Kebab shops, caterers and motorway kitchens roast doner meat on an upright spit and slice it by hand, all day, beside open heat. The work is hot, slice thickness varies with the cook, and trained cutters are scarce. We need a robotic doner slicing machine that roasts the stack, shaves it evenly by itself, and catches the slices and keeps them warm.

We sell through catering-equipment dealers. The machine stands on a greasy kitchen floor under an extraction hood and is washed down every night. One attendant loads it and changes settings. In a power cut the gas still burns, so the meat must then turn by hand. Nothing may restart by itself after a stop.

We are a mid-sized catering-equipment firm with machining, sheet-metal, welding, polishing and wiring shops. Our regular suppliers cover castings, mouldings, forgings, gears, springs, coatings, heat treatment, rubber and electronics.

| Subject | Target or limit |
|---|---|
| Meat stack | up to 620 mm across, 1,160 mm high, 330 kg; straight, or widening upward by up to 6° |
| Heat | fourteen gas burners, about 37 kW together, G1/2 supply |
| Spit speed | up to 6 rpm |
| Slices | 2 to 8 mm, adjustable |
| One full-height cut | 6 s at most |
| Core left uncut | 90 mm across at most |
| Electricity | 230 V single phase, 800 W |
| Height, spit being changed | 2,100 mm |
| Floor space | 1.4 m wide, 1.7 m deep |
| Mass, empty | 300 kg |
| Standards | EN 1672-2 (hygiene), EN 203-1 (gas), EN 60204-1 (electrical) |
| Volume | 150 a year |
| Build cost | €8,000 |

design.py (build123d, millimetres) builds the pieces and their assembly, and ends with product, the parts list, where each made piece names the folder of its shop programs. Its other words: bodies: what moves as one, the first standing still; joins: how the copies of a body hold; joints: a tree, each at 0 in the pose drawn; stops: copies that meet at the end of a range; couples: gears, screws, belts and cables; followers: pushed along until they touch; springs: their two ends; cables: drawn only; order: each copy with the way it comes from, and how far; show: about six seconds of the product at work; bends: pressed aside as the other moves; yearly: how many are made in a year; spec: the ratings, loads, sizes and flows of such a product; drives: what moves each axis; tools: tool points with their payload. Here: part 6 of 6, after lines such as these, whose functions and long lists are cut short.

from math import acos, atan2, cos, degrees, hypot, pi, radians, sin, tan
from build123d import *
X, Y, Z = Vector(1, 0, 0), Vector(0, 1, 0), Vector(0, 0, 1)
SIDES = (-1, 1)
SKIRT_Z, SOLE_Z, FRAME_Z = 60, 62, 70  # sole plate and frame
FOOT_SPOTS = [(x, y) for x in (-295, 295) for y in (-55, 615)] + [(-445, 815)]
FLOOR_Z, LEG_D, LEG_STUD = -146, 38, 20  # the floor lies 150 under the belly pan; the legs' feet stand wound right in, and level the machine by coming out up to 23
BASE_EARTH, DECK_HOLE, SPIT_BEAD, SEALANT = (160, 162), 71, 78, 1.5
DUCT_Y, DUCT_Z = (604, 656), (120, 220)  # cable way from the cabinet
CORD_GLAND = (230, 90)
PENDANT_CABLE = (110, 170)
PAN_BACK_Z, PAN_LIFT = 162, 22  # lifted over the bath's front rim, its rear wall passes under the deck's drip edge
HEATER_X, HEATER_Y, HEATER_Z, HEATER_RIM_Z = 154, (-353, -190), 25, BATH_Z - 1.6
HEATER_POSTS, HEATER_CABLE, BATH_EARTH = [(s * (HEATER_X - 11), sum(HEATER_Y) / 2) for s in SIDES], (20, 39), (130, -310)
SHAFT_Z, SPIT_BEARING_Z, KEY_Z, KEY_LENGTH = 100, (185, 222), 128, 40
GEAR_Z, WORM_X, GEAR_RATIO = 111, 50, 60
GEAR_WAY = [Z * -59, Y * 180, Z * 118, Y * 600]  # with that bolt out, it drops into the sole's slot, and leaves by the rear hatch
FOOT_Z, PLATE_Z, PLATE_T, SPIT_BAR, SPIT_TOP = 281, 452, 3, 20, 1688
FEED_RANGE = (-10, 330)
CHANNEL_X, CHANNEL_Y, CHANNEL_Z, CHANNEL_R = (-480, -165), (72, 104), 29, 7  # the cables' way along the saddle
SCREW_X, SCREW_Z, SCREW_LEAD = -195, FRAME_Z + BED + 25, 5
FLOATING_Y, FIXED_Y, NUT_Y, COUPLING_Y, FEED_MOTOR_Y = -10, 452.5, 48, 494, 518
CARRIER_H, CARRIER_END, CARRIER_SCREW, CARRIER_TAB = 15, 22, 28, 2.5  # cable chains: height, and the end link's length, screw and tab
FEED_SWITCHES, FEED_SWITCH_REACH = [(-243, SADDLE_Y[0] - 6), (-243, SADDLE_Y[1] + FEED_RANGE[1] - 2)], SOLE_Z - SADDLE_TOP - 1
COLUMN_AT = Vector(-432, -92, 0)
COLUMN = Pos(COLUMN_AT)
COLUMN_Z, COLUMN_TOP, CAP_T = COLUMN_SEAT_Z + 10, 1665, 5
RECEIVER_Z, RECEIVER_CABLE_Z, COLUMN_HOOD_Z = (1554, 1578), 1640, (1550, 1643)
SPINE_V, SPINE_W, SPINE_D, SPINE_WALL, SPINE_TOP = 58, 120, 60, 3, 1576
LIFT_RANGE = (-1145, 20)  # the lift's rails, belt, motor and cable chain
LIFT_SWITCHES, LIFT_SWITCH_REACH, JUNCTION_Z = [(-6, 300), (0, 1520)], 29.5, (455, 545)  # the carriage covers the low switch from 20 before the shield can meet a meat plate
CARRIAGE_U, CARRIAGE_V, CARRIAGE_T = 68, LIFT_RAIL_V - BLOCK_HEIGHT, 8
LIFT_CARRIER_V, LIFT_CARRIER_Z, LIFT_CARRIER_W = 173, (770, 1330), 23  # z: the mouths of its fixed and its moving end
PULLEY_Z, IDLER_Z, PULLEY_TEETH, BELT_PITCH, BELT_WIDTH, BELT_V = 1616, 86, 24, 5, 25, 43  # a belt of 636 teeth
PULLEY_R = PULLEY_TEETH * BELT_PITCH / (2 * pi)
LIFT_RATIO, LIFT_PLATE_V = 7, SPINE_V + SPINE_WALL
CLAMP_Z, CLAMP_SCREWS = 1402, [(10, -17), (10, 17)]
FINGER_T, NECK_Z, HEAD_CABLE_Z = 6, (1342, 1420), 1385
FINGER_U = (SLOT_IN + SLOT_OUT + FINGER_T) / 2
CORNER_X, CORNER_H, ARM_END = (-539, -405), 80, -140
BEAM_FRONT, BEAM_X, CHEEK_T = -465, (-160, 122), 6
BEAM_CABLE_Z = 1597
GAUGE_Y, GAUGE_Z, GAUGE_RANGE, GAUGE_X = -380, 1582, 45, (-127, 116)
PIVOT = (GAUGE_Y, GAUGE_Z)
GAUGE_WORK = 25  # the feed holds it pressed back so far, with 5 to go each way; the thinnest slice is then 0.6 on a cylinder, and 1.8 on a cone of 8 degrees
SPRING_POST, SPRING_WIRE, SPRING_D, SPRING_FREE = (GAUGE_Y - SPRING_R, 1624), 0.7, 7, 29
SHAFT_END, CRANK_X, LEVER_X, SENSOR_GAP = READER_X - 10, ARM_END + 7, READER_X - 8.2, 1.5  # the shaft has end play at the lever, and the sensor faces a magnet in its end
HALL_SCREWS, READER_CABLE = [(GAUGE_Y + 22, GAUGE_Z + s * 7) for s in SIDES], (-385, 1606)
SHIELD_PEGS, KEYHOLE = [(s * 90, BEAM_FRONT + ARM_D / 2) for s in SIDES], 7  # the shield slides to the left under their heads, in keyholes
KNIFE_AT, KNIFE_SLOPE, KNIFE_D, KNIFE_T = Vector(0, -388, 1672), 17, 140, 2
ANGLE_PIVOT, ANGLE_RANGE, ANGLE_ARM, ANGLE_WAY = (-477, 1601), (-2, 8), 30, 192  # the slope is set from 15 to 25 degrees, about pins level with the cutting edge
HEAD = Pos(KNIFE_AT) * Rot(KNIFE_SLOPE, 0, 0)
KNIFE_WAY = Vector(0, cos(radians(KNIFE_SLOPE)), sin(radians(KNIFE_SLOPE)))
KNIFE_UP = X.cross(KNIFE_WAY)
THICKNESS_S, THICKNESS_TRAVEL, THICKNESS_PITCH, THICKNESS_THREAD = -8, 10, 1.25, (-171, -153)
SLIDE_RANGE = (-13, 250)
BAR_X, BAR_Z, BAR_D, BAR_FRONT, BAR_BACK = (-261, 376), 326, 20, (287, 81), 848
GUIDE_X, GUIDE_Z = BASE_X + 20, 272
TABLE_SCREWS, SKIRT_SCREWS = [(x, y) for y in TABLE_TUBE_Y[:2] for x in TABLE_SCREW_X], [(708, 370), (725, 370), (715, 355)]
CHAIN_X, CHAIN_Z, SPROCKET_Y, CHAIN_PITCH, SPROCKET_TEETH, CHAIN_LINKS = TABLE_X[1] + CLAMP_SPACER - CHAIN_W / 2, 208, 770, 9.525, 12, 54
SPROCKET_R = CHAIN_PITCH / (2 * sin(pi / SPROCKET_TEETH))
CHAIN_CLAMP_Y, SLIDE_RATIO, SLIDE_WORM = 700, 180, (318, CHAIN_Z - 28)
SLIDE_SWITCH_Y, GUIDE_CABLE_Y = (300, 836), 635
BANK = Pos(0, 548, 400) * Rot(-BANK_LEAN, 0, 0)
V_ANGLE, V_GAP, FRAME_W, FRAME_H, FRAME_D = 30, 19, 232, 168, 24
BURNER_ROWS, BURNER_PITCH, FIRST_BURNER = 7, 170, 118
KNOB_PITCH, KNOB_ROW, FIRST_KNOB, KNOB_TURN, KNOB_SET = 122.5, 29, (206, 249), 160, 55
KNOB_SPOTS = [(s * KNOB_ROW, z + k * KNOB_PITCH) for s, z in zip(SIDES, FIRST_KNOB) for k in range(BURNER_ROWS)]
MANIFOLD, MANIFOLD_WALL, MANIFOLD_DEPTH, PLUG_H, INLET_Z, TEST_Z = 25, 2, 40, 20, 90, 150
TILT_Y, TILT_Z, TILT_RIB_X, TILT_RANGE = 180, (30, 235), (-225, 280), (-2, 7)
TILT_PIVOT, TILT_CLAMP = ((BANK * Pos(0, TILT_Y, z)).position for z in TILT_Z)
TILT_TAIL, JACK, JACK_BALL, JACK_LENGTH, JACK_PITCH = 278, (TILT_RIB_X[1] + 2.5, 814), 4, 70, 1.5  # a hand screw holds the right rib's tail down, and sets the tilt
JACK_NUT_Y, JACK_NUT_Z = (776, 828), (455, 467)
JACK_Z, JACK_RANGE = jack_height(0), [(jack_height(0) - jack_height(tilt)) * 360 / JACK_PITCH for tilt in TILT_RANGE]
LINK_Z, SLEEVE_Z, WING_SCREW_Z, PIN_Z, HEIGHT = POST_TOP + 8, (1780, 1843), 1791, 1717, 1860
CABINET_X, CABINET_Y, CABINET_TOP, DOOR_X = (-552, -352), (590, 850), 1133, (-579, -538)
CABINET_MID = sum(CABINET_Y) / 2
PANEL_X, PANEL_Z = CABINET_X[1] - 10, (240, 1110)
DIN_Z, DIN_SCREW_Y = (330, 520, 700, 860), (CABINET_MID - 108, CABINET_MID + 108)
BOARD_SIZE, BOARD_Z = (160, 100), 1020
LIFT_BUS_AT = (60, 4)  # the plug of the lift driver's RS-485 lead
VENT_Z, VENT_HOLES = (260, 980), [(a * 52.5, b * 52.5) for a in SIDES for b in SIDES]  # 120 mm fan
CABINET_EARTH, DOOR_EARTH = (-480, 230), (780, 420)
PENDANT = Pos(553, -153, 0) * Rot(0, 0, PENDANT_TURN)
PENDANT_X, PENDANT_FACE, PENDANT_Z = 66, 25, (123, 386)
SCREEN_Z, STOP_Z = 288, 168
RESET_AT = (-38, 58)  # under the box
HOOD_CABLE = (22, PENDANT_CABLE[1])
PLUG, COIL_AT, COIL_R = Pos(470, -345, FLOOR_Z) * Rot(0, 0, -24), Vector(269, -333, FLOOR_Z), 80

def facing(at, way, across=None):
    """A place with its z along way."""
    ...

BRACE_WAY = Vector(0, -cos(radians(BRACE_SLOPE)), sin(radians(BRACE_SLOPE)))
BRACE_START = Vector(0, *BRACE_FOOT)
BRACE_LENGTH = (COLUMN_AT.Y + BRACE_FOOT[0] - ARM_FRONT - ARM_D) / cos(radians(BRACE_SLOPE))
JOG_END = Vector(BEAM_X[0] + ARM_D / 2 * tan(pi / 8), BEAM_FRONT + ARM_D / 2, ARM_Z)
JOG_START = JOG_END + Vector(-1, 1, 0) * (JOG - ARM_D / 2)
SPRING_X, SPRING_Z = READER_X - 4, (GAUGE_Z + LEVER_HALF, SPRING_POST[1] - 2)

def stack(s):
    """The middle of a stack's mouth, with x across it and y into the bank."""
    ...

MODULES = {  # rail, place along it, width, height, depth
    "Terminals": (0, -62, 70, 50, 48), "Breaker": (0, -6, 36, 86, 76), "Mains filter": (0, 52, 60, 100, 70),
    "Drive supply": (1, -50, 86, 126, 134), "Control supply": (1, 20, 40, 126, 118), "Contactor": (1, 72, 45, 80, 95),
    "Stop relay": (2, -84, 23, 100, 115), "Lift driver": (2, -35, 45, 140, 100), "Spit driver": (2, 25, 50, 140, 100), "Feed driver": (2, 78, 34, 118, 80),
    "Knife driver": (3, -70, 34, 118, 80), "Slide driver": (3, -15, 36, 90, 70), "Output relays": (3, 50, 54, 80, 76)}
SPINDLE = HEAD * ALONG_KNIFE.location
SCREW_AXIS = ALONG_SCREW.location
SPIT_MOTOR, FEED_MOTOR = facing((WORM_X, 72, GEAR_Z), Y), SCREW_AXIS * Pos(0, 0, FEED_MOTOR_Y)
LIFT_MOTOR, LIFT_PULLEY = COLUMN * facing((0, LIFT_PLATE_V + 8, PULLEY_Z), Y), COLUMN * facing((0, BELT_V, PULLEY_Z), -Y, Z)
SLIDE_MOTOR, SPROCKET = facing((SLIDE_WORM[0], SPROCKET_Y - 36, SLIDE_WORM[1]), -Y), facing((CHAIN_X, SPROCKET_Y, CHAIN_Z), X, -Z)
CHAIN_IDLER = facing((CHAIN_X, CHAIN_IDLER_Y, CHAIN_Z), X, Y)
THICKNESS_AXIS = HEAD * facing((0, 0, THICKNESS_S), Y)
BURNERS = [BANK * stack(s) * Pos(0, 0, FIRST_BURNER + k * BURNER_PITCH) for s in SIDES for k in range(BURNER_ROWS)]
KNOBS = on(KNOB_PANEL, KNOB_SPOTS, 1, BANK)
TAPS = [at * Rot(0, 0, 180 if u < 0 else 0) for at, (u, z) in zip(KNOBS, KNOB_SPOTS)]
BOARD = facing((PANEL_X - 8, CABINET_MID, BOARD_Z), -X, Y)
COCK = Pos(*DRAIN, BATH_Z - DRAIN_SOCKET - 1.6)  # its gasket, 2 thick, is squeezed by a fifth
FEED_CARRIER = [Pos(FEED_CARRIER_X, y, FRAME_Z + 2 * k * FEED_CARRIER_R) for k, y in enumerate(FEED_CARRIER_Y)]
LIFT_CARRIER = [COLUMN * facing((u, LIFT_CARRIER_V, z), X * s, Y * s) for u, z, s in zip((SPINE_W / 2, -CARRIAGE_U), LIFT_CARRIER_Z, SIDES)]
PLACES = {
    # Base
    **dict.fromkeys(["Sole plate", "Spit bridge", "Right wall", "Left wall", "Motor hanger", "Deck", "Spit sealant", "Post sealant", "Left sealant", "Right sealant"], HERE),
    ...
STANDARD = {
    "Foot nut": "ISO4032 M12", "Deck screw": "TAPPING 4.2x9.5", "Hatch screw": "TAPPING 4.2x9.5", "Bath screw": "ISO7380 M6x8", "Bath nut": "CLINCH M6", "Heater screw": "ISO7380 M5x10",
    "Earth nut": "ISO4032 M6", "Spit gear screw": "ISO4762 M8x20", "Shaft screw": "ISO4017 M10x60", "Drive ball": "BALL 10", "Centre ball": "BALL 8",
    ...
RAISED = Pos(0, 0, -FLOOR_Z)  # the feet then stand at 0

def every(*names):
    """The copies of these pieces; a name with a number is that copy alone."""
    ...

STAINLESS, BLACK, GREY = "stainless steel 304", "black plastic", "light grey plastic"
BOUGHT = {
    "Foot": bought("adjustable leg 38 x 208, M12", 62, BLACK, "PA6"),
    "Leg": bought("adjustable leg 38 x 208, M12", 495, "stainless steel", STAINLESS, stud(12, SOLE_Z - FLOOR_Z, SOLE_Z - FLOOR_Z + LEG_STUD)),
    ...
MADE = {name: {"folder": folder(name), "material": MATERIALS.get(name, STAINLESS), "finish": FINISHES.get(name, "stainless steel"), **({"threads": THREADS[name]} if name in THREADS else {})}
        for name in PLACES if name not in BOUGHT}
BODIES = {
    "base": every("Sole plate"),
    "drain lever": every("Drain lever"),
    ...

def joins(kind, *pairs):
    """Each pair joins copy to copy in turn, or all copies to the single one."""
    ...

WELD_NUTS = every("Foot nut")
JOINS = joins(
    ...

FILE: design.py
    ("Floating lug", "Table"), ("Bush lug", "Table"), ("Tilt cheek", "Table"), ("Table tube-3", "Table"), ("Tube lug", "Table tube-2"),
    ("Front tab", "Bush lug-1"), ("Rear tab", "Bush lug-2"), ("Jack nut", "Tilt cheek-2"),
    *[(name, end) for name in ("Right cheek", "Left cheek", "Centre strip") for end in ("Bank floor", "Bank top")], ("Burner frame", "Centre strip"),
    *[(f"Burner frame-{k + 1}", "Left cheek" if k < BURNER_ROWS else "Right cheek") for k in range(len(BURNERS))], ("Wire guard", "Burner frame"),
    ("Manifold plug", "Manifold"), ("Gas pipe", "Manifold"), ("Gas inlet", "Gas pipe"), ("Inlet plate", "Gas pipe"), ("Test nipple", "Manifold"),
    ("Wing post", "Bank floor"), ("Wing pin", "Bank top"), ("Tilt rib", "Back plate"),
    ("Corner bar-1", "Left cheek"), ("Corner bar-2", "Right cheek"), ("Post leg", "Left wall"), ("Leg cap", "Post leg"), ("Post spacer", "Post leg"), ("Post spacer", "Post upright"),
    ("Post crank", "Post upright"), ("Post arm", "Post crank"), ("Post cap", "Post arm"), ("Post pad", "Post arm"), ("Post plate", "Post upright"), ("Sleeve", "Link"),
    ("Cabinet floor", "Cabinet"), ("Cabinet top", "Cabinet"), ("Door tab", "Cabinet"), ("Hood roof", "Hood"), ("Stem", "Hood"), ("Stem", "Pendant arm"), ("Pendant arm", "Right wall"),
) + joins(
    "press", ("Taper cup", "Spit housing"), ("Taper cone", "Spit shaft"), ("Spit seal", "Spit housing"), ("Hub pin", "Hub"), ("Seat pin", "Foot seat"), ("Seat pin", "Spit foot"),
    ("Floating race", "Ball screw"), ("Fixed race", "Ball screw"), ("Bath nut", "Right wall"), ("Guard nut", "Guard plate"), ("Chain clamp nut", "Table"), ("Hanger nut", "Guide beam"),
    ("Gauge liner-1", "Reader plate"), ("Gauge liner-2", "Arm end"), ("Stop pin", "Reader plate"), ("Crank pin", "Gauge crank"),
    ("Gauge stop-1", "Arm end"), ("Gauge stop-2", "Head cheek"), ("Lever pin-1", "Gauge crank"), ("Lever pin-2", "Reader lever"), ("Head pin", "Head lug"),
    *[(f"Rod liner-{k + 1}", f"Bulkhead-{k // 2 + 1}") for k in range(4)], ("Spindle outer ring", "Knife housing"), ("Spindle inner ring", "Spindle"), ("Spindle seal", "Knife housing"),
    ("Drive pin", "Spindle"), ("Keying pin", "Spindle"), ("Bush-2", "Bush lug-1"), ("Bush-4", "Bush lug-2"),
    *[(f"Table nut-{k + 1}", f"Table tube-{k // 2 + 1}") for k in range(len(TABLE_SCREWS))], ("Knob", "Tap spindle"),
    ("Cable bush-1", "Right wall"), ("Cable bush-2", "Right wall"), ("Cable bush-3", "Hood"), ("Cable bush-4", "Head beam"), ("Cable bush-5", "Spine"), ("Cable bush-6", "Spine"),
    ("Small cable bush", "Reader plate"), ("Long cable bush", "Centre bar"), ("Column pin", "Saddle"), ("Duct trim", "Cabinet"),
    ("Earth stud-1", "Cabinet"), ("Earth stud-2", "Door"), ("Earth stud-3", "Left wall"), ("Panel standoff", "Cabinet"), ("Board standoff", "Panel"),
) + joins(
    "glue", ("Heater", "Bath"), ("Slot seal-1", "Slot lip-1"), ("Slot seal-2", "Slot lip-2"), ("Slot seal-3", "Centre bar"), ("Slot seal-4", "Centre bar"), ("Receiver", "Centre bar"),
    ("Magnet", "Gauge shaft"), ("Spit sealant", "Deck"), ("Spit sealant", "Spit housing"), ("Post sealant", "Deck"), ("Post sealant", "Guide post"),
    ("Left sealant", "Deck"), ("Left sealant", "Left wall"), ("Right sealant", "Deck"), ("Right sealant", "Right wall"),
    ("Feed rail seat", "Sole plate"), ("Floating seat", "Sole plate"), ("Fixed seat", "Sole plate"), ("Lift rail seat", "Spine"), ("Column seat", "Column foot"),
) + joins(
    "rests", ("Pan", "Pan rail"), ("Pan cover", "Pan"), ("Flared tray", "Pan cover"), ("Foot seat", "Drive ball"), ("Large plate", "Spit flange"), ("Middle plate", "Large plate"),
    ("Small plate", "Middle plate"), ("Shield", "Head beam"),
) + joins("clamp", *[(name, f"DIN rail-{row + 1}") for name, (row, *_) in MODULES.items()], ("End clamp", "DIN rail-2"), ("Chain link", "Chain clamp"))


def joint(name, kind, on_body, moves, place, travel=None, **more):
    return {"name": name, "type": kind, "on": on_body, "moves": moves, "at": (RAISED * place).position, "axis": Plane(place).z_dir, **({"range": travel} if travel else {}), **more}


JOINTS = [
    joint("drain", "hinge", "base", "drain lever", COCK * facing((0, 0, -15), -Z), (0, 90), holds_by=["Drain lever-1", "Drain cock-1"]),
    joint("spit", "hinge", "base", "spit", Pos(0, 0, sum(SPIT_BEARING_Z) / 2)),
    joint("spit rotor", "hinge", "base", "spit rotor", SPIT_MOTOR),
    joint("feed", "slide", "base", "column", SCREW_AXIS * Pos(0, 0, NUT_Y), FEED_RANGE),
    joint("feed screw", "hinge", "base", "feed screw", SCREW_AXIS * Pos(0, 0, FIXED_Y)),
    joint("lift", "slide", "column", "arm", COLUMN * Pos(0, BELT_V, CLAMP_Z), LIFT_RANGE),
    joint("lift pulley", "hinge", "column", "lift pulley", LIFT_PULLEY),
    joint("lift rotor", "hinge", "column", "lift rotor", LIFT_MOTOR * facing((0, 0, 100), -Z)),
    joint("tension pulley", "hinge", "column", "tension pulley", PLACES["Tension pulley"][0]),
    joint("knife angle", "hinge", "arm", "head", facing((0, *ANGLE_PIVOT), X), ANGLE_RANGE, holds_by=["Head box-1", "Head lug-1"]),
    joint("thickness screw", "hinge", "head", "thickness screw", THICKNESS_AXIS * Pos(0, 0, -159), (-360 * THICKNESS_TRAVEL / THICKNESS_PITCH, 0),
          holds_by=["Wave washer-1", "Thrust plate-1"]),
    joint("thickness", "slide", "head", "cradle", SPINDLE * Pos(0, 0, -100), (0, THICKNESS_TRAVEL)),
    joint("knife", "hinge", "cradle", "knife", SPINDLE * Pos(0, 0, -32)),
    joint("gauge", "hinge", "arm", "gauge", facing((ARM_END, *PIVOT), X), (0, GAUGE_RANGE)),
    joint("gauge release", "slide", "arm", "release pin", PLACES["Plunger pin"][0], (0, 10)),
    joint("gauge blade", "slide", "gauge", "gauge blade", facing((GAUGE_X[0], *PIVOT), X), (0, 5), after={"gauge release": 10}, comes_out=True, holds_by=["Plunger pin-1", "Right ear-1"]),
    joint("burner slide", "slide", "base", "burner carriage", facing((BAR_X[1], CHAIN_CLAMP_Y, BAR_Z), -Y), SLIDE_RANGE),
    joint("sprocket", "hinge", "base", "sprocket", SPROCKET),
    joint("slide rotor", "hinge", "base", "slide rotor", SLIDE_MOTOR),
    joint("chain idler", "hinge", "base", "chain idler", CHAIN_IDLER),
    joint("burner tilt", "hinge", "burner carriage", "burner bank", facing(TILT_PIVOT, -X), TILT_RANGE, holds_by=["Tilt rib-2", "Tilt cheek-2"]),
    joint("tilt jack", "screw", "burner carriage", "tilt jack", facing((*JACK, JACK_NUT_Z[0]), -Z), JACK_RANGE, pitch=JACK_PITCH),
    *[joint(f"tap {k}", "hinge", "burner bank", f"tap {k}", at, (KNOB_SET - KNOB_TURN, KNOB_SET), holds_by=[f"Tap spindle-{k}", f"Tap-{k}"]) for k, at in enumerate(KNOBS, 1)],
    joint("centring pin", "slide", "base", "centring pin", Pos(0, 0, LINK_Z), (0, 130), comes_out=True, holds_by=["Wing screw-1", "Centring pin-1"])]

STOPS = [{"joint": name, "at": at, "between": between} for name, ends, pairs in (
    ("feed", FEED_RANGE, (["Feed block-3", "Feed buffer-1"], ["Feed block-4", "Feed buffer-2"])),
    ("lift", LIFT_RANGE, (["Lift block-3", "Lift buffer-3"], ["Lift block-4", "Lift buffer-4"])),
    ("thickness", (0, THICKNESS_TRAVEL), (["Motor flange-1", "Rod liner-3"], ["Yoke-1", "Rod liner-1"])),
    ("gauge", (0, GAUGE_RANGE), (["Reader lever-1", "Stop pin-1"], ["Left ear-1", "Gauge stop-1"])),
    ("knife angle", ANGLE_RANGE, (["Angle screw-1", "Head box-1"],) * 2),
    ("burner slide", SLIDE_RANGE, (["Bush-3", "Bar lug-2"], ["Bush-1", "Guide post-1"])),
    ("burner tilt", TILT_RANGE, (["Tilt screw-4", "Tilt cheek-2"],) * 2)) for at, between in zip(ends, pairs)]

COUPLES = [
    {"follows": "spit rotor", "drive": "spit", "ratio": GEAR_RATIO, "between": ["Spit rotor-1", "Spit gear wheel-1"], "unit": True},
    {"follows": "feed screw", "drive": "feed", "ratio": -360 / SCREW_LEAD, "between": ["Ball screw-1", "Ball nut-1"], "unit": True},
    {"follows": "lift pulley", "drive": "lift", "ratio": degrees(1 / PULLEY_R), "between": ["Lift pulley-1", "Belt clamp-1"], "belt": "Lift belt-1"},
    {"follows": "tension pulley", "drive": "lift pulley", "between": ["Tension pulley-1", "Lift pulley-1"], "belt": "Lift belt-1"},
    {"follows": "lift rotor", "drive": "lift pulley", "ratio": LIFT_RATIO, "between": ["Lift rotor-1", "Lift gear output-1"], "unit": True},
    {"follows": "thickness", "drive": "thickness screw", "ratio": -THICKNESS_PITCH / 360, "between": ["Yoke-1", "Thickness screw-1"]},
    {"follows": "sprocket", "drive": "burner slide", "ratio": degrees(1 / SPROCKET_R), "between": ["Drive sprocket-1", "Chain clamp-1"], "belt": "Chain-1"},
    {"follows": "chain idler", "drive": "sprocket", "between": ["Idler sprocket-1", "Drive sprocket-1"], "belt": "Chain-1"},
    {"follows": "slide rotor", "drive": "sprocket", "ratio": SLIDE_RATIO, "between": ["Slide rotor-1", "Slide gear wheel-1"], "unit": True}]


def put(*names, way=Z, travel=100):
    """A step for each name."""
    return [{"put": every(name), "from": way, "travel": travel} for name in names]


def unit(*names, way=Z, travel=100):
    """The parts of one bought unit, in one step."""
    return [{"put": every(*names), "from": way, "travel": travel}]


def poured(*names):
    return [{"put": every(name), "in_place": "poured"} for name in names]


def fit(*names, travel=None, way=1):
    """Each copy comes along its own axis."""
    steps = []
    for name in names:
        sides = {}
        for copy in every(name):
            piece, _, k = copy.rpartition("-")
            out = Plane(PLACES[piece][int(k) - 1]).z_dir * way
            sides.setdefault(tuple(round(v, 6) for v in out), []).append(copy)
        length = float(STANDARD.get(piece, "x20").rpartition("x")[2]) if "x" in STANDARD.get(piece, "x") else 12
        steps += [{"put": found, "from": out, "travel": travel or length + 2} for out, found in sides.items()]
    return steps


def group(name, steps, way=Z, travel=100, path=None):
    return [{"group": name, "steps": steps}, {"put": ["@" + name], **({"path": path} if path else {"from": way, "travel": travel})}]


def axis(place):
    return Plane(place).z_dir


BANK_UP, BANK_REAR, KNOB_WAY, PENDANT_REAR = axis(BANK), Plane(BANK).y_dir, axis(KNOBS[0]), Plane(PENDANT).y_dir
ORDER = [
    # The welded base, with the post and the pendant's hood
    *put("Sole plate", *WELD_NUTS, "Side tube", "Cross tube", "Keel tube", "Bridge post", "Spit bridge", "Guide post", "Rear leg"), *put("Bath bearer", way=-Z),
    *group("left wall", put("Left wall") + put("Earth stud-3", way=Y), -X), *group("right wall", put("Right wall") + fit("Bath nut"), X),
    *put("Beam post", "Guide beam", "Motor hanger", way=X), *put("Rear rail", "Bar lug", "Post leg", "Leg cap"), *put("Post spacer", way=-Y),
    *group("post", [*put("Post upright", "Post crank", "Post arm", "Post pad"), *put("Post cap", "Post plate", way=-Y)], -Y),
    *group("pendant", [*put("Hood", "Hood roof"), *put("Stem", "Pendant arm", way=PENDANT_REAR)], X), *fit("Cable bush-1", "Cable bush-2", "Cable bush-3", "Hanger nut"),
    # Spit drive
    *put("Spit housing"), *fit(*every("Spit gear screw")[:5]),
    *group("spit shaft", [*put("Spit shaft"), *unit("Taper cup-1", "Taper cone-1", way=-Z, travel=135), *unit("Taper cup-2", "Taper cone-2"), *put("Key", way=X)], travel=200),
    *put("Spit shim", "Spit circlip", "Spit seal"),
    *group("spit gear", [*unit("Spit gear case", "Spit gear wheel", "Spit stator", "Spit rotor"), *put("Torque arm"), *fit(*every("Spit gear screw")[5:])], path=GEAR_WAY), *fit("Shaft washer", "Shaft screw"),
    *put("Hub"), *put("Hub pin", way=-Y), *put("Ball post", "Centre ball", "Drive ball", "Hub cap"), *fit("Hub set screw"),
    # Feed
    *poured("Feed rail seat", "Floating seat", "Fixed seat"), *fit("Feed rail"), fit("Feed rail screw")[0], *put("Feed block-2", "Feed block-4", "Feed block-1", "Feed block-3", way=-Y, travel=260),
    *unit("Feed buffer", "Feed buffer sleeve", way=-Z), *fit("Feed buffer screw"), *fit("Feed switch", travel=25),
    *group("feed screw", [*unit("Ball screw", "Ball nut"), *put("Nut bracket", way=Y, travel=460), *fit("Ball nut screw", "Grease nipple"), *unit("Floating support", "Floating race", way=-Y),
                          *unit("Fixed support", "Fixed race", way=Y), *put("Coupling", way=Y), *fit("Coupling set screw-1")], travel=280),
    *fit("Support screw", "Feed cable chain", "Feed chain screw"),
    *group("feed motor", [*put("Feed motor plate"), *unit("Feed stator", "Feed rotor", way=Y), *fit("Feed motor screw")], path=[Y * 14, Z * 250]), fit("Feed rail screw")[1], *fit("Coupling set screw-2"),
    *group("saddle", put("Saddle", "Column pin"), -Z), *fit("Saddle washer", "Saddle screw", "Nut bracket screw", "Cord gland"), *put("Belly pan", way=-Z), *fit(*every("Panel screw")[4:]),
    *[step for k in range(1, len(FOOT_SPOTS) + 1) for step in unit(f"Foot-{k}", f"Leg-{k}", way=-Z, travel=50)],
    # Column, arm and head
    *group("column", [
        *put("Spine"), *put("Tension pad", "Column foot", way=-Z), *put("Lift motor plate"), *put("Chain anchor", way=X), *put("Nut strip", travel=1550),
        *poured("Lift rail seat", "Column seat"), *fit("Lift rail", "Lift rail screw"), *put("Lift block-1", "Lift block-3", "Lift block-2", "Lift block-4", travel=400),
        *unit("Lift buffer", "Lift buffer sleeve", way=-Y), *fit("Lift buffer screw"), *fit("Lift switch", "Cable bush-5", "Cable bush-6", travel=25), *put("Junction box", way=Y), *fit("Junction screw"),
        *unit("Lift gear case", "Lift gear output", "Lift stator", "Lift rotor", way=Y), *fit("Lift gear screw"),
        *put("Lift key"), *put("Lift pulley", way=-Y), *fit("Pulley set screw"), *unit("Tension hub", "Tension pulley", way=-Y), *fit("Tension screw"), {"put": every("Lift belt"), "in_place": "wound"},
        *group("arm", [
            *put("Carriage plate", "Chain arm"), *put("Finger", "Cable finger", "Bracket wrap", "Brace", "Corner box", way=-Y), *put("Corner cap", "Arm tube", "Arm end", way=X), *put("Reader plate", way=-X),
            *put("Jog", "Head beam", "Head lug", way=-Y), *put("Head cheek", way=X), *fit("Gauge stop", "Shield peg", "Cable bush-4", "Small cable bush"),
            *group("head box", put("Head box", "Head box end", "Thrust plate", "Bulkhead", way=KNIFE_UP) + fit("Rod liner"), -Y, 120), *fit("Head pin", "Angle washer", "Angle screw"),
            *put("Belt clamp", way=Y), *fit("Belt clamp screw", "Gauge liner"), *put("Stop pin", "Spring post", way=-X),
            *group("reader lever", [*put("Gauge shaft"), *put("Reader lever", "Magnet", way=-X), *fit("Lever pin-2")], way=-X, travel=450),
            *put("Gauge crank", "Crank pin", way=X, travel=20), *fit("Lever pin-1"), *put("Gauge spring", "Hall sensor", way=-X), *fit("Hall screw"), *put("Reader cover", way=-X), *fit("Reader screw"),
            *group("gauge", put("Gauge") + put("Left ear", way=-X) + put("Right ear", way=X), path=[X * 5, Z * -80]), *unit("Plunger body", "Plunger pin", way=X),
            *put("Yoke", way=KNIFE_UP), *put("Cradle rod", way=KNIFE_WAY), *fit("Flange screw-3", "Flange screw-4"), *put("Wave washer", "Thickness screw", way=-KNIFE_WAY), *put("Thickness clip", way=-X),
            *group("knife drive", [
                *put("Knife housing"),
                *group("spindle", [*put("Spindle"), *put("Drive pin", "Keying pin", way=KNIFE_WAY), *put("Spindle seal", way=-KNIFE_WAY), *unit("Spindle outer ring-2", "Spindle inner ring-2", way=-KNIFE_WAY),
                                   *put("Bearing spacer", way=-KNIFE_WAY), *unit("Spindle outer ring-1", "Spindle inner ring-1", way=-KNIFE_WAY), *put("Spindle circlip", way=-KNIFE_WAY)], KNIFE_WAY),
                *put("Motor flange", way=-KNIFE_WAY), *unit("Knife stator", "Knife rotor", way=-KNIFE_WAY), *fit("Spindle set screw")], KNIFE_WAY),
            *fit("Flange screw-1", "Flange screw-2"), *group("guard plate", put("Guard plate") + put("Deflector", way=-KNIFE_UP) + fit("Guard nut"), KNIFE_WAY), *fit("Housing screw"),
            *put("Knife", "Knife screw", "Guard", way=KNIFE_WAY), *fit("Thumb screw", "Cover screw-5", "Cover screw-6"),
            *group("motor cover", put("Motor cover") + put("Cover end", way=-KNIFE_WAY), -KNIFE_WAY, 200), *fit(*every("Cover screw")[:4]), *put("Thickness knob", way=-KNIFE_WAY), *fit("Knob set screw")], -Y, 200),
        *fit(*every("Carriage washer", "Carriage screw")), *fit("Lift cable chain", "Lift chain screw"),
        *group("column right", [*put("Column right"), *put("Corner angle-2", "Column back", "Slot lip-2", "Slot seal-2", way=-X)], X, 170), *fit(*every("Column side screw")[3:])]),
    {"put": ["Column screw-3"], "path": [Z * 32, X * -20, Y * -16, Z * 46, X * -200]}, *[{"put": [f"Column screw-{k}"], "path": [Z * 32, X * -200]} for k in (4, 1, 2)],
    *group("column left", [*put("Column left"), *put("Corner angle-1", "Slot lip-1", "Slot seal-1", way=X)], -X), *fit(*every("Column side screw")[:3]),
    *group("centre bar", [*put("Centre bar", "Bar plug"), *put("Column hood", way=-Y), *put("Receiver", way=-Z, travel=40), *fit("Long cable bush", travel=25)], travel=1700),
    {"put": every("Slot seal-3", "Slot seal-4"), "in_place": "threaded"}, *fit("Centre bar screw", travel=30), *put("Column cap"), *fit("Cap tapping screw", "Lip screw", "Motor plate screw"),
    # Bath, burner drive and deck
    *group("bath", [*put("Bath", "Pan rail"), *put("Weld stud", "Heater post", "Drain socket", "Heater", "Earth lock washer-4", "Earth lug-4", "Earth nut-4", "Drain gasket", way=-Z),
                    *group("heater box", put("Heater box", "Heater seal") + fit("Heater gland", "Gland nut"), -Z), *fit("Heater screw"),
                    *unit("Drain cock", "Drain lever", way=-Z)], -Y, 220), *fit("Bath screw"),
    *unit("Slide gear case", "Slide gear wheel", "Slide stator", "Slide rotor", way=Y, travel=250), *fit("Slide gear screw"),
    *put("Sprocket key", way=-Z), *put("Drive sprocket", way=X), *fit("Sprocket set screw"),
    *group("chain idler", [*put("Idler hanger"), *unit("Idler sprocket", "Idler race", way=X), *fit("Idler screw", "Idler nut")], X), *fit("Hanger screw", "Slide switch"),
    {"put": every("Chain"), "in_place": "wound"}, *put("Chain guard", way=X), *fit("Chain guard screw"),
    *fit("Earth lock washer-3", "Earth lug-3", "Earth nut-3"), *group("deck", put("Deck", "Deck rib"), path=[Z * 100, Y * -900]), *fit("Deck screw"),
    *poured("Spit sealant", "Post sealant", "Left sealant", "Right sealant"),
    {"put": ["Hatch cover-1"], "path": [X * 6, Z * -90, X * 100]}, *put("Hatch cover-2", way=Y), *fit("Hatch screw"),
    # Cabinet
    *group("cabinet", [*put("Cabinet"), *put("Cabinet floor", way=-X, travel=220), *put("Cabinet top"), *put("Door tab", way=-X), *put("Panel standoff", way=X),
                       *put("Earth stud-1", way=Y), *fit("Earth lock washer-1", "Earth lug-1", "Earth nut-1")]), *fit("Cabinet screw", "Post screw", "Post nut", "Duct trim"),
    *group("panel", [*put("Panel"), *put("Board standoff", way=X), *put("DIN rail", "Board", way=-X), *fit("DIN rail screw", "Board screw"),
                     *put(*list(MODULES)[:3], "End clamp-1", "Drive supply", "End clamp-2", *list(MODULES)[4:], way=Y, travel=260)], -X, 220), *fit(*every("Panel screw")[:4]),
    *group("door", [*put("Door"), *put("Earth stud-2", way=-X), *put("Fan", "Filter", way=X), *fit("Vent screw", "Earth lock washer-2", "Earth lug-2", "Earth nut-2")], -X),
    *fit("Door screw", "Door tab screw"),
    # Burner carriage and bank
    *group("burner carriage", [
        *put("Table", "Tilt cheek", "Jack nut"), *put("Floating lug", "Bush lug", "Front tab", "Rear tab", "Table tube-3", way=-Z), *fit("Chain clamp nut", "Ear screw"),
        *group("front table tube", put("Table tube-1", "Table nut-1", "Table nut-2"), -Z),
        *group("middle table tube", put("Table tube-2", "Table nut-3", "Table nut-4") + put("Tube lug", way=X), path=[X * -4, Z * -150]), *fit("Skirt screw"),
        *fit("Table screw", "Bush"), *fit("Bush clip", way=-1), *put("Left bar", "Right bar", way=-Y, travel=340)]),
    *fit("Bar screw", "Guide post screw"), *put("Clamp spacer", "Chain clamp", "Chain link", way=X), *fit("Chain clamp screw"),
    *group("burner bank", [
        # The shell is welded and pickled first; burners and gas train go in through its open back, and come out the same way
        *put("Bank floor", "Centre strip", way=BANK_UP), *group("right cheek", put("Right cheek") + put("Corner bar-2", way=-X), KNOB_WAY),
        *group("left cheek", put("Left cheek") + put("Corner bar-1", way=X), -X),
        *[step for k, at in enumerate(BURNERS, 1) for step in group(f"frame {k}", put(f"Burner frame-{k}") + put(f"Wire guard-{k}", way=-Plane(at).y_dir), -Plane(at).y_dir)],
        *put("Wing post", "Bank top", "Wing pin", way=BANK_UP), *put("Handle", way=KNOB_WAY), *fit("Handle screw"),
        *[{"put": every(f"Burner-{k}", f"Plaque-{k}"), "path": [BANK_REAR * 40, X * (10 if k <= BURNER_ROWS else -10), BANK_REAR * 220]} for k in range(1, len(BURNERS) + 1)], *fit("Burner screw"),
        *group("manifold", [
            *put("Manifold"), *put("Manifold plug-1", way=-BANK_UP), *put("Manifold plug-2", way=BANK_UP), *put("Gas pipe", "Test nipple", way=-KNOB_WAY), *put("Inlet plate", "Gas inlet", way=BANK_REAR),
            *[step for k, at in enumerate(TAPS, 1) for step in group(f"tap {k}", unit(f"Tap-{k}", f"Tap spindle-{k}") + put(f"Tap gasket-{k}", way=-Plane(at).x_dir, travel=8),
                                                                    path=[Plane(at).x_dir * 3.2, KNOB_WAY * -80])],
            *fit("Tap screw")], path=[KNOB_WAY * -60, BANK_REAR * 220]),
        *fit("Manifold screw"), *put("Knob", way=KNOB_WAY),
        *[step for k, s in enumerate(SIDES, 1) for step in put(f"Fat shield-{k}", way=-Plane(BANK * stack(s)).y_dir)], *fit("Fat shield screw"),
        *group("back plate", put("Back plate") + put("Tilt rib", way=BANK_REAR), BANK_REAR), *fit("Back plate screw", "Inlet screw"), *put("Rear cover", way=BANK_REAR),
        *fit("Rear cover screw")], path=[Y * -60, Z * 300]),
    *fit("Tilt washer", "Tilt screw"), *put("Tilt jack"),
    # Pendant, trays and spit
    *group("pendant box", [*put("Pendant box"), *unit("Screen case", "Screen", way=-PENDANT_REAR), *fit("Screen screw"), *unit("Stop body", "Stop head", way=-PENDANT_REAR),
                           *fit("Stop ring", travel=50), *fit("Reset button", "Reset nut", travel=27)], -PENDANT_REAR),
    *fit("Pendant screw"), *put("Plug"),
    *group("pan", [*put("Pan", "Pan bar"), *put("Pan pin", way=-Z, travel=20), *put("Pan cover-1", "Pan cover-2", "Flared tray")], path=[Z * PAN_LIFT, Y * -300]),
    {"put": every("Shield"), "path": [X * KEYHOLE, Z * 4.7, X * -KEYHOLE, Y * -44, Z * -50, Y * -200]},
    *fit("Post stud"), *group("link", put("Link") + put("Sleeve", way=-Z)), *fit("Link washer", "Dome nut"),
    *group("spit", put("Spit foot", "Spit flange", "Spit bar", "Spit tip") + group("seat", put("Foot seat", "Seat pin"), -Z), path=[Z * 20, X * 300]),
    *put("Large plate", way=X, travel=250), *put("Middle plate", way=-X, travel=180), *put("Small plate", way=X, travel=120),
    *put("Centring pin", travel=140), *fit("Wing screw")]


def cable(d, *legs, finish="black rubber"):
    """Each leg is a body and the corners of the way on it; from leg to leg the cable hangs in a loop."""
    through = []
    for body, corners in legs:
        corners = [Vector(p) for p in corners]
        runs = [b - a for a, b in zip(corners, corners[1:])]
        through.append([body, corners[0], runs[0].normalized()])
        for corner, before, after in zip(corners[1:], runs, runs[1:]):
            reach = min(4 * d * tan(radians(before.get_angle(after)) / 2), 0.48 * before.length, 0.48 * after.length)
            through += [[body, corner + run.normalized() * reach * s, run.normalized()] for s, run in zip(SIDES, (before, after))]
        through.append([body, corners[-1], runs[-1].normalized()])
    return {"d": d, "finish": finish, "through": through}


def within(frame, *points):
    return [(frame * Pos(p)).position for p in points]


def terminal(name, end, x, offset=0):
    """From a module's upper (1) or lower (-1) terminals out to x."""
    if name == "Board":
        face, y, z = PANEL_X - 22, CABINET_MID + offset, BOARD_Z + end * 38
    else:
        row, along, width, height, depth = MODULES[name]
        face, y, z = PANEL_X + 12 - depth, CABINET_MID + along + offset, DIN_Z[row] + end * (height / 2 - 6)
    return [(face, y, z), (x, y, z)]


def link(d, start, end, x=-520):
    """A lead inside the cabinet, from terminal to terminal."""
    return cable(d, ("base", terminal(*start[:2], x, *start[2:]) + terminal(*end[:2], x, *end[2:])[::-1]), finish="grey rubber")


def duct(name, column, row, offset=0, end=-1):
    """From a module down the cabinet to the mouth of a lane of the duct into the base."""
    x, y, z = -545 + 8 * row, DUCT_Y[0] + 9 + 11 * column, DUCT_Z[0] + 22 + 20 * row
    out = terminal(name, end, x, offset)
    return out + [(x, y, min(out[1][2] - 60, 280)), (x, y, z)], y, z


def lane_to(row, x, y, z):
    """A lane of the duct on to x; those that go to the right side arch over the rear hatch, clear of the gearmotor's way."""
    rise, high = -75 - 20 * row, z + 100
    return [(rise, y, z), (rise, y, high), (x, y, high)] if x > 0 else [(x, y, z)]


def in_base(d, name, column, row, x, *way, offset=0, end=-1, finish="black rubber"):
    start, y, z = duct(name, column, row, offset, end)
    return cable(d, ("base", start + lane_to(row, x, y, z) + list(way)), finish=finish)


def mouth(at, lane=0):
    """Where a lead leaves the end link of a cable chain."""
    return within(at, (lane, 0, CARRIER_H / 2))[0]


def links(places, *bodies):
    return {"d": CARRIER_H, "finish": BLACK, "through": [[body, mouth(at), Plane(at).y_dir * s] for body, at, s in zip(bodies, places, SIDES)]}


def to_column(d, name, lane, u, way, *legs, offset=0):
    """Through the feed's cable chain, the sole's slot and the saddle's channel, and up into the column at u."""
    across, y, low = (-9, -2, 4.5, 10)[lane], CHANNEL_Y[0] + (7, 14, 20.5, 26)[lane], CHANNEL_Z + 4
    start, duct_y, z = duct(name, lane, 3, offset)
    fixed, moving = (mouth(at, across) for at in FEED_CARRIER)
    drop, rise = SCREW_X + 19, COLUMN_AT.X + u
    saddle = [moving, (moving.X, y, moving.Z), (drop, y, 140), (drop, y, low), (rise, y, low), (rise, y, COLUMN_Z + 25)]
    return cable(d, ("base", start + [(fixed.X, duct_y, z), (fixed.X, 500, z), (fixed.X, 455, fixed.Z), fixed]), ("column", saddle + within(COLUMN, *way)), *legs)


def to_earth(k):
    """The last run of an earth lead, into its lug."""
    return within(PLACES["Earth lug"][k], (60, 0, 2.4), (22, 0, 2.4))


def junction(u, end):
    """From a port at the junction box's upper (1) or lower (-1) end out to the lane behind the spine."""
    z, v = JUNCTION_Z[end > 0], SPINE_V + SPINE_D + 12
    return [(u, v, z), (u, v, z + end * 50), (u, 150, z + end * 100)]


def to_head(d, name, lane, s, way, *legs, offset=0):
    """Up the spine's back, through the lift's cable chain, the left finger, the bracket and the brace."""
    u, v, z, behind = 35 + 5 * s, LIFT_CARRIER_V + 3 * s, HEAD_CABLE_Z + 2.25 * s, SPINE_V + SPINE_D + 7
    fixed, moving, arm, finger = SPINE_W / 2 - CARRIER_H / 2, CARRIER_H / 2 - CARRIAGE_U, 3 - CARRIAGE_U, FINGER_T / 2 - FINGER_U
    over = LIFT_CARRIER_Z[0] + 80
    brace = [BRACE_START + X * s * 4 + BRACE_WAY * along for along in (-30, BRACE_LENGTH + 10)]
    carriage = within(COLUMN, (moving, v, LIFT_CARRIER_Z[1]), (moving, v, z), (arm, 135, z), (arm, CARRIAGE_V + 6, z), (finger, CARRIAGE_V + 6, z), (finger, -28, z), (s * 4, -42, z), (s * 4, -60, 1420), *brace)
    return to_column(d, name, lane, u, [(u, behind, 115), (u, behind, over), (fixed, v, over), (fixed, v, LIFT_CARRIER_Z[0])], ("arm", carriage + way), *legs, offset=offset)


def gas_lines(k):
    """The 6 mm copper pipe and the thermocouple between tap k and its burner."""
    u, z = KNOB_SPOTS[k]
    burner = BURNERS[(k + BURNER_ROWS) % len(BURNERS)]
    lane, rise = (62, 104)[u > 0], FIRST_BURNER + k % BURNER_ROWS * BURNER_PITCH
    across = [(235, lane, z), (120 if u > 0 else 200, lane, rise)][:1 + (u > 0)]
    pipe = within(KNOBS[k], (0, 0, -66), (0, 0, -105)) + within(BANK, *across) + within(burner, (0, FRAME_D + 100, 0), (0, FRAME_D + 52, 0))
    probe = within(PLACES["Tap"][k], (0, 26, -MANIFOLD_DEPTH), (0, 40, -MANIFOLD_DEPTH), (0, 40, -110)) + within(BANK, *[(x, y + 8, h + 20) for x, y, h in across]) \
        + within(burner, (0, FRAME_D + 90, 30), (0, FRAME_D + 42, 30))
    return [cable(6, ("burner bank", pipe), finish="copper"), cable(2, ("burner bank", probe), finish="copper")]


def mains_cord():
    coil = [COIL_AT + Vector(COIL_R / cos(pi / 8), 0, 4 + 0.95 * k).rotate(Axis.Z, 67.5 + 45 * k) for k in range(25)]
    turns = [["base", (Vector(a) + Vector(b)) / 2, (Vector(b) - Vector(a)).normalized()] for a, b in zip(coil, coil[1:])]
    inside, y, z = duct("Terminals", 3, 0)
    rest = cable(7, ("base", [(225, -215, FLOOR_Z + 10), (CORD_GLAND[0], -100, FLOOR_Z + 8), (*CORD_GLAND, FLOOR_Z + 8), (*CORD_GLAND, z), (CORD_GLAND[0], y - 60, z), *(inside + lane_to(0, CORD_GLAND[0] - 60, y, z))[::-1]]))
    return {"d": 7, "finish": "#c4161c rubber", "through": [["base", *within(PLUG, (-42, 0, 55)), -Plane(PLUG).x_dir], *turns, *rest["through"]]}


# Rails
#   230 V, 5 A at most: red cord, terminals, residual-current breaker, filter; from there both supplies, and the 400 W heater through the output relays.
#   Earth: from the terminals a green lead each to the studs of cabinet, door and base; the bath's stud takes the third core of the heater's lead.
#   48 V, 10 A from the drive supply, through two poles of the contactor. The motors' phase currents: spit 6 A, feed 4 A, lift 6 A (18 A peak), knife 4 A (10 A peak).
#   24 V, 5 A from the control supply: board, stop relay, screen, fan, switches and receiver; through the contactor's other two poles the slide driver (2 A) and the lift brake (0.4 A).
#   5 V, 0.3 A from the board's regulator: its chips and the gauge's angle sensor.
# Each motor's cable, but for the slide's, carries its encoder or Hall signals to its driver; the lift's also carries the brake, which its driver switches.
# The six switches, the receiver, the gauge sensor and the slide's pulse encoder end on the board's inputs, those in the column by way of its junction box.
# The board steps the drivers, reads their alarm contacts in the same leads, and talks to the screen by RS-485.
# The same line goes on to the lift driver: over it the board sets the lift's torque limit and reads its torque.
# The lift is homed on its upper switch. While the lower one is covered, the board holds it to 100 mm/s and 60 N over the head's weight, and turns it back when it meets anything:
# a meat plate that is left in ends the stroke without harm. Inside the smallest plate's rim the stroke ends with the gauge just over that plate.
# The stop button's two contacts open the stop relay, which drops the contactor; the lift brake then closes, and the board loses READY and halts its program.
# The relay closes again only when the reset button is pressed while the board's ENABLE relay, in series with it, is closed; the program is then started on the screen.
CABLES = [
    mains_cord(),
    link(6, ("Terminals", 1, 12), ("Breaker", -1)), link(6, ("Breaker", 1), ("Mains filter", -1)), link(6, ("Mains filter", 1, -12), ("Drive supply", -1)),
    link(5, ("Mains filter", 1), ("Control supply", -1)), link(5, ("Mains filter", 1, 12), ("Output relays", 1), -530), link(6, ("Drive supply", 1), ("Contactor", -1), -528),
    *[link(5, ("Contactor", 1, 6 * k - 16), (name, 1), -522 - 6 * (k % 2)) for k, name in enumerate(("Lift driver", "Spit driver", "Feed driver", "Knife driver"))],
    link(4, ("Control supply", 1), ("Contactor", -1, -12), -508), link(4, ("Contactor", 1, 10), ("Slide driver", 1), -534), link(3, ("Contactor", 1, 16), ("Lift driver", 1, -12), -516),
    link(4, ("Control supply", 1, -8), ("Board", -1, -66), -536), link(4, ("Control supply", 1, 8), ("Stop relay", -1), -514), link(3, ("Stop relay", 1), ("Contactor", -1, 12), -540),
    link(3, ("Stop relay", 1, 6), ("Board", -1, 21), -510), link(3, ("Output relays", -1, -16), ("Stop relay", 1, -6), -504),
    *[link(4, ("Board", 1, 23 * k - 57), (name, 1, 9), -490 - 4 * k) for k, name in enumerate(("Knife driver", "Lift driver", "Slide driver", "Spit driver", "Output relays", "Feed driver"))],
    cable(4, ("base", within(BOARD, (*LIFT_BUS_AT, 14), (*LIFT_BUS_AT, 110), (LIFT_BUS_AT[0], 70, 110)) + terminal("Lift driver", 1, BOARD.position.X - 110, 17)[::-1]), finish="grey rubber"),
    cable(3, ("base", terminal("Terminals", 1, -544, 4) + terminal("Output relays", -1, -544, 8)[::-1]), finish="green rubber"),
    cable(3, ("base", terminal("Terminals", 1, -450, 28) + [(-450, 780, CABINET_EARTH[1]), *to_earth(0)]), finish="green rubber"),
    cable(3, ("base", terminal("Terminals", 1, -548, 20) + to_earth(1)), finish="green rubber"),
    in_base(3, "Terminals", 3, 1, BASE_EARTH[0] - 60, *to_earth(2), offset=28, finish="green rubber"),
    cable(3, ("base", terminal("Control supply", -1, -535, 12) + [(-535, 770, VENT_Z[0] + 40), (DOOR_X[0] + 26.2, 770, VENT_Z[0] + 40)])),
    in_base(7, "Spit driver", 0, 0, WORM_X, (WORM_X, 300, GEAR_Z), (WORM_X, 208, GEAR_Z)),
    in_base(7, "Feed driver", 1, 0, -130, (-130, 560, 142), (-130, 560, SCREW_Z), (SCREW_X + 28.5, 560, SCREW_Z)),
    in_base(6, "Slide driver", 2, 0, 200, (200, 570, SLIDE_WORM[1]), (SLIDE_WORM[0], 570, SLIDE_WORM[1]), (SLIDE_WORM[0], SPROCKET_Y - 148, SLIDE_WORM[1])),
    in_base(4, "Board", 2, 1.5, 210, (210, 582, SLIDE_WORM[1] + 12), (SLIDE_WORM[0], 582, SLIDE_WORM[1] + 12), (SLIDE_WORM[0], SPROCKET_Y - 148, SLIDE_WORM[1] + 12), offset=60, end=0.2),
    in_base(7, "Output relays", 0, 1, 185, (185, 550, 162), *[(x, y, HEATER_CABLE[1]) for x, y in ((185, 550), (185, -90), (HEATER_CABLE[0], -125), (HEATER_CABLE[0], -232.5))]),
    cable(3, ("base", [(HEATER_CABLE[0], y, HEATER_CABLE[1]) for y in (HEATER_Y[1] - 8, HEATER_Y[1] - 25)] + [(BATH_EARTH[0], HEATER_Y[1] - 25, 45), *to_earth(3)]), finish="green rubber"),
    *[in_base(4, "Board", 1 + k, 1, x - 40 + 10 * k, (x - 40 + 10 * k, y + 60, 162), (x, y, 130), (x, y, SOLE_Z + 20), offset=-40 + 8 * k) for k, (x, y) in enumerate(FEED_SWITCHES)],
    *[in_base(4, "Board", 2 + k, 2, 240 + 10 * k, (240 + 10 * k, GUIDE_CABLE_Y, GUIDE_Z + s * 2.5), (GUIDE_X - 3, GUIDE_CABLE_Y, GUIDE_Z + s * 2.5), (GUIDE_X - 11, y - s * 30, GUIDE_Z),
              (GUIDE_X, y - s * 3, GUIDE_Z), offset=-20 + 8 * k) for k, (s, y) in enumerate(zip(SIDES, SLIDE_SWITCH_Y))],
    *[in_base(5, name, k, 2, 150 + 10 * k, (150 + 10 * k, PENDANT_CABLE[0], PENDANT_CABLE[1] + s * 3), (410, PENDANT_CABLE[0], PENDANT_CABLE[1] + s * 3),
              *within(PENDANT, (HOOD_CABLE[0], 160, HOOD_CABLE[1] + s * 3), (HOOD_CABLE[0], 84, HOOD_CABLE[1] + s * 3), end), offset=offset)
      for k, (s, name, offset, end) in enumerate(((-1, "Stop relay", 0, (9, PENDANT_FACE + 42, STOP_Z)), (1, "Board", 50, (HOOD_CABLE[0], PENDANT_FACE + 45, SCREEN_Z - 50))))],
    in_base(3, "Stop relay", 1, 1.5, 170, (170, PENDANT_CABLE[0] + 4.3, PENDANT_CABLE[1]), (405, PENDANT_CABLE[0] + 4.3, PENDANT_CABLE[1]),
            *within(PENDANT, *[(HOOD_CABLE[0] - 4.3, y, HOOD_CABLE[1]) for y in (160, 84)], (RESET_AT[0], 84, 180), (*RESET_AT, 180), (*RESET_AT, PENDANT_Z[0] + 25)), offset=-6),
    links(FEED_CARRIER, "base", "column"), links(LIFT_CARRIER, "column", "arm"),
    to_column(6.5, "Lift driver", 0, -35, [(-35, 125, 115), (-35, 125, 1480), (0, 199, 1530), (0, 199, PULLEY_Z - 42)]),
    to_column(5, "Board", 1, -8, [(-8, 150, 105), *junction(-8, -1)[::-1]], offset=10),
    cable(4, ("column", within(COLUMN, *junction(-8, 1), (-8, 150, 1560), (-50, 150, 1600), (-50, 150, 1650), (-50, 14, 1650), (-8, 22, 1650),
                               (0, 8, RECEIVER_CABLE_Z), (0, -26, RECEIVER_CABLE_Z), (0, -26, RECEIVER_Z[1])))),
    *[cable(4, ("column", within(COLUMN, *junction(8, s), (8, 150, z), (u, 125, z), (u, SPINE_V + 20, z)))) for s, (u, z) in zip(SIDES, LIFT_SWITCHES)],
    to_head(5, "Knife driver", 2, 1, [(-408, -369, 1592), (-370, -372, 1604), (JOG_START.X - 12, -372, 1600), (JOG_END.X, JOG_END.Y, BEAM_CABLE_Z), (0, JOG_END.Y + 6, BEAM_CABLE_Z),
                                      (0, BEAM_FRONT - 4, BEAM_CABLE_Z)], ("cradle", within(HEAD, (0, -122, -34), (0, -122, -28)))),
    to_head(3, "Board", 3, -1, [(-455, -369, 1592), (-500, *READER_CABLE), (SHAFT_END - 3.5, *READER_CABLE), (SHAFT_END - 3.5, READER_CABLE[0], GAUGE_Z + 12)], offset=30),
    *[line for k in range(len(KNOBS)) for line in gas_lines(k)]]

product = {
    "name": "Doner slicing robot, 14 gas burners",
    "yearly": 150,
    "pieces": {**MADE, **BOUGHT},
    "bodies": BODIES,
    "joins": JOINS,
    "joints": JOINTS,
    "stops": STOPS,
    "couples": COUPLES,
    "followers": [{"joint": "burner tilt", "between": ["Tilt rib-2", "Tilt jack-1"], "toward": -1}],
    "bends": [[seal, finger] for seal, finger in zip(every("Slot seal"), every("Cable finger", "Finger") * 2)],
    "springs": [{"copy": "Gauge spring-1", "from": ["gauge", (SPRING_X, SPRING_POST[0], SPRING_Z[0] - FLOOR_Z)], "to": ["arm", (SPRING_X, SPRING_POST[0], SPRING_Z[1] - FLOOR_Z)]}],
    "drives": [
        {"joint": "spit", "by": ["Spit stator-1", "Spit rotor-1"], "rated": 60, "peak": 90, "speed": 36},
        {"joint": "feed", "by": ["Feed stator-1", "Feed rotor-1"], "rated": 300, "peak": 600, "speed": 100},
        {"joint": "lift", "by": ["Lift stator-1", "Lift rotor-1"], "rated": 220, "peak": 600, "speed": 350, "brake": True},
        {"joint": "knife", "by": ["Knife stator-1", "Knife rotor-1"], "rated": 0.8, "peak": 2, "speed": 10800},
        {"joint": "burner slide", "by": ["Slide stator-1", "Slide rotor-1"], "rated": 300, "peak": 600, "speed": 19}],
    "tools": [{"on": "Large plate-1", "at": (0, 0, PLATE_Z + PLATE_T - FLOOR_Z), "payload_kg": 330},
              {"on": "Knife-1", "at": KNIFE_AT + RAISED.position - KNIFE_UP * KNIFE_D / 2, "payload_kg": 1}],
    "cables": [{**line, "through": [[body, at + RAISED.position, way] for body, at, way in line["through"]]} for line in CABLES],
    "order": ORDER,
    "show": [
        {"move": {"burner slide": 140, "feed": 150, "spit": 30, "knife": 1080}, "seconds": 1.5},
        {"move": {"lift": -980, "gauge": GAUGE_WORK, "feed": 220, "knife": 4320}, "seconds": 3, "steady": True},
        {"move": {"feed": 100, "gauge": 0, "knife": 5040}, "seconds": 0.7},
        {"move": {"lift": 0, "spit": 90, "knife": 7200}, "seconds": 2}],
    "spec": {
        "grams": 249000, "volts": 230, "watts": 800, "size": [None, None, HEIGHT - FLOOR_Z], "mates": [["Gas inlet-1", "G1/2"]],
        "loads": [{"on": "Large plate-1", "newtons": 3240, "way": -Z}, {"on": "Knife-1", "newtons": 220, "way": Z, "at": KNIFE_AT + RAISED.position - KNIFE_UP * KNIFE_D / 2}],
        "flows": [{"of": "gas", "bar": 0.03, "in": within(RAISED * PLACES["Gas inlet"][0], (0, 0, 27))[0], "out": within(RAISED * KNOBS[0], (0, 0, -63))[0],
                   "open": {"tap 1": 0}, "shut": {"tap 1": KNOB_SET - KNOB_TURN}, "bore": 3},
                  {"of": "water", "bar": 0.01, "in": within(RAISED * COCK, (0, 0, 7))[0], "out": within(RAISED * COCK, (-30, 0, -15))[0], "open": {"drain": 90}, "shut": {"drain": 0}, "bore": 6}]}}
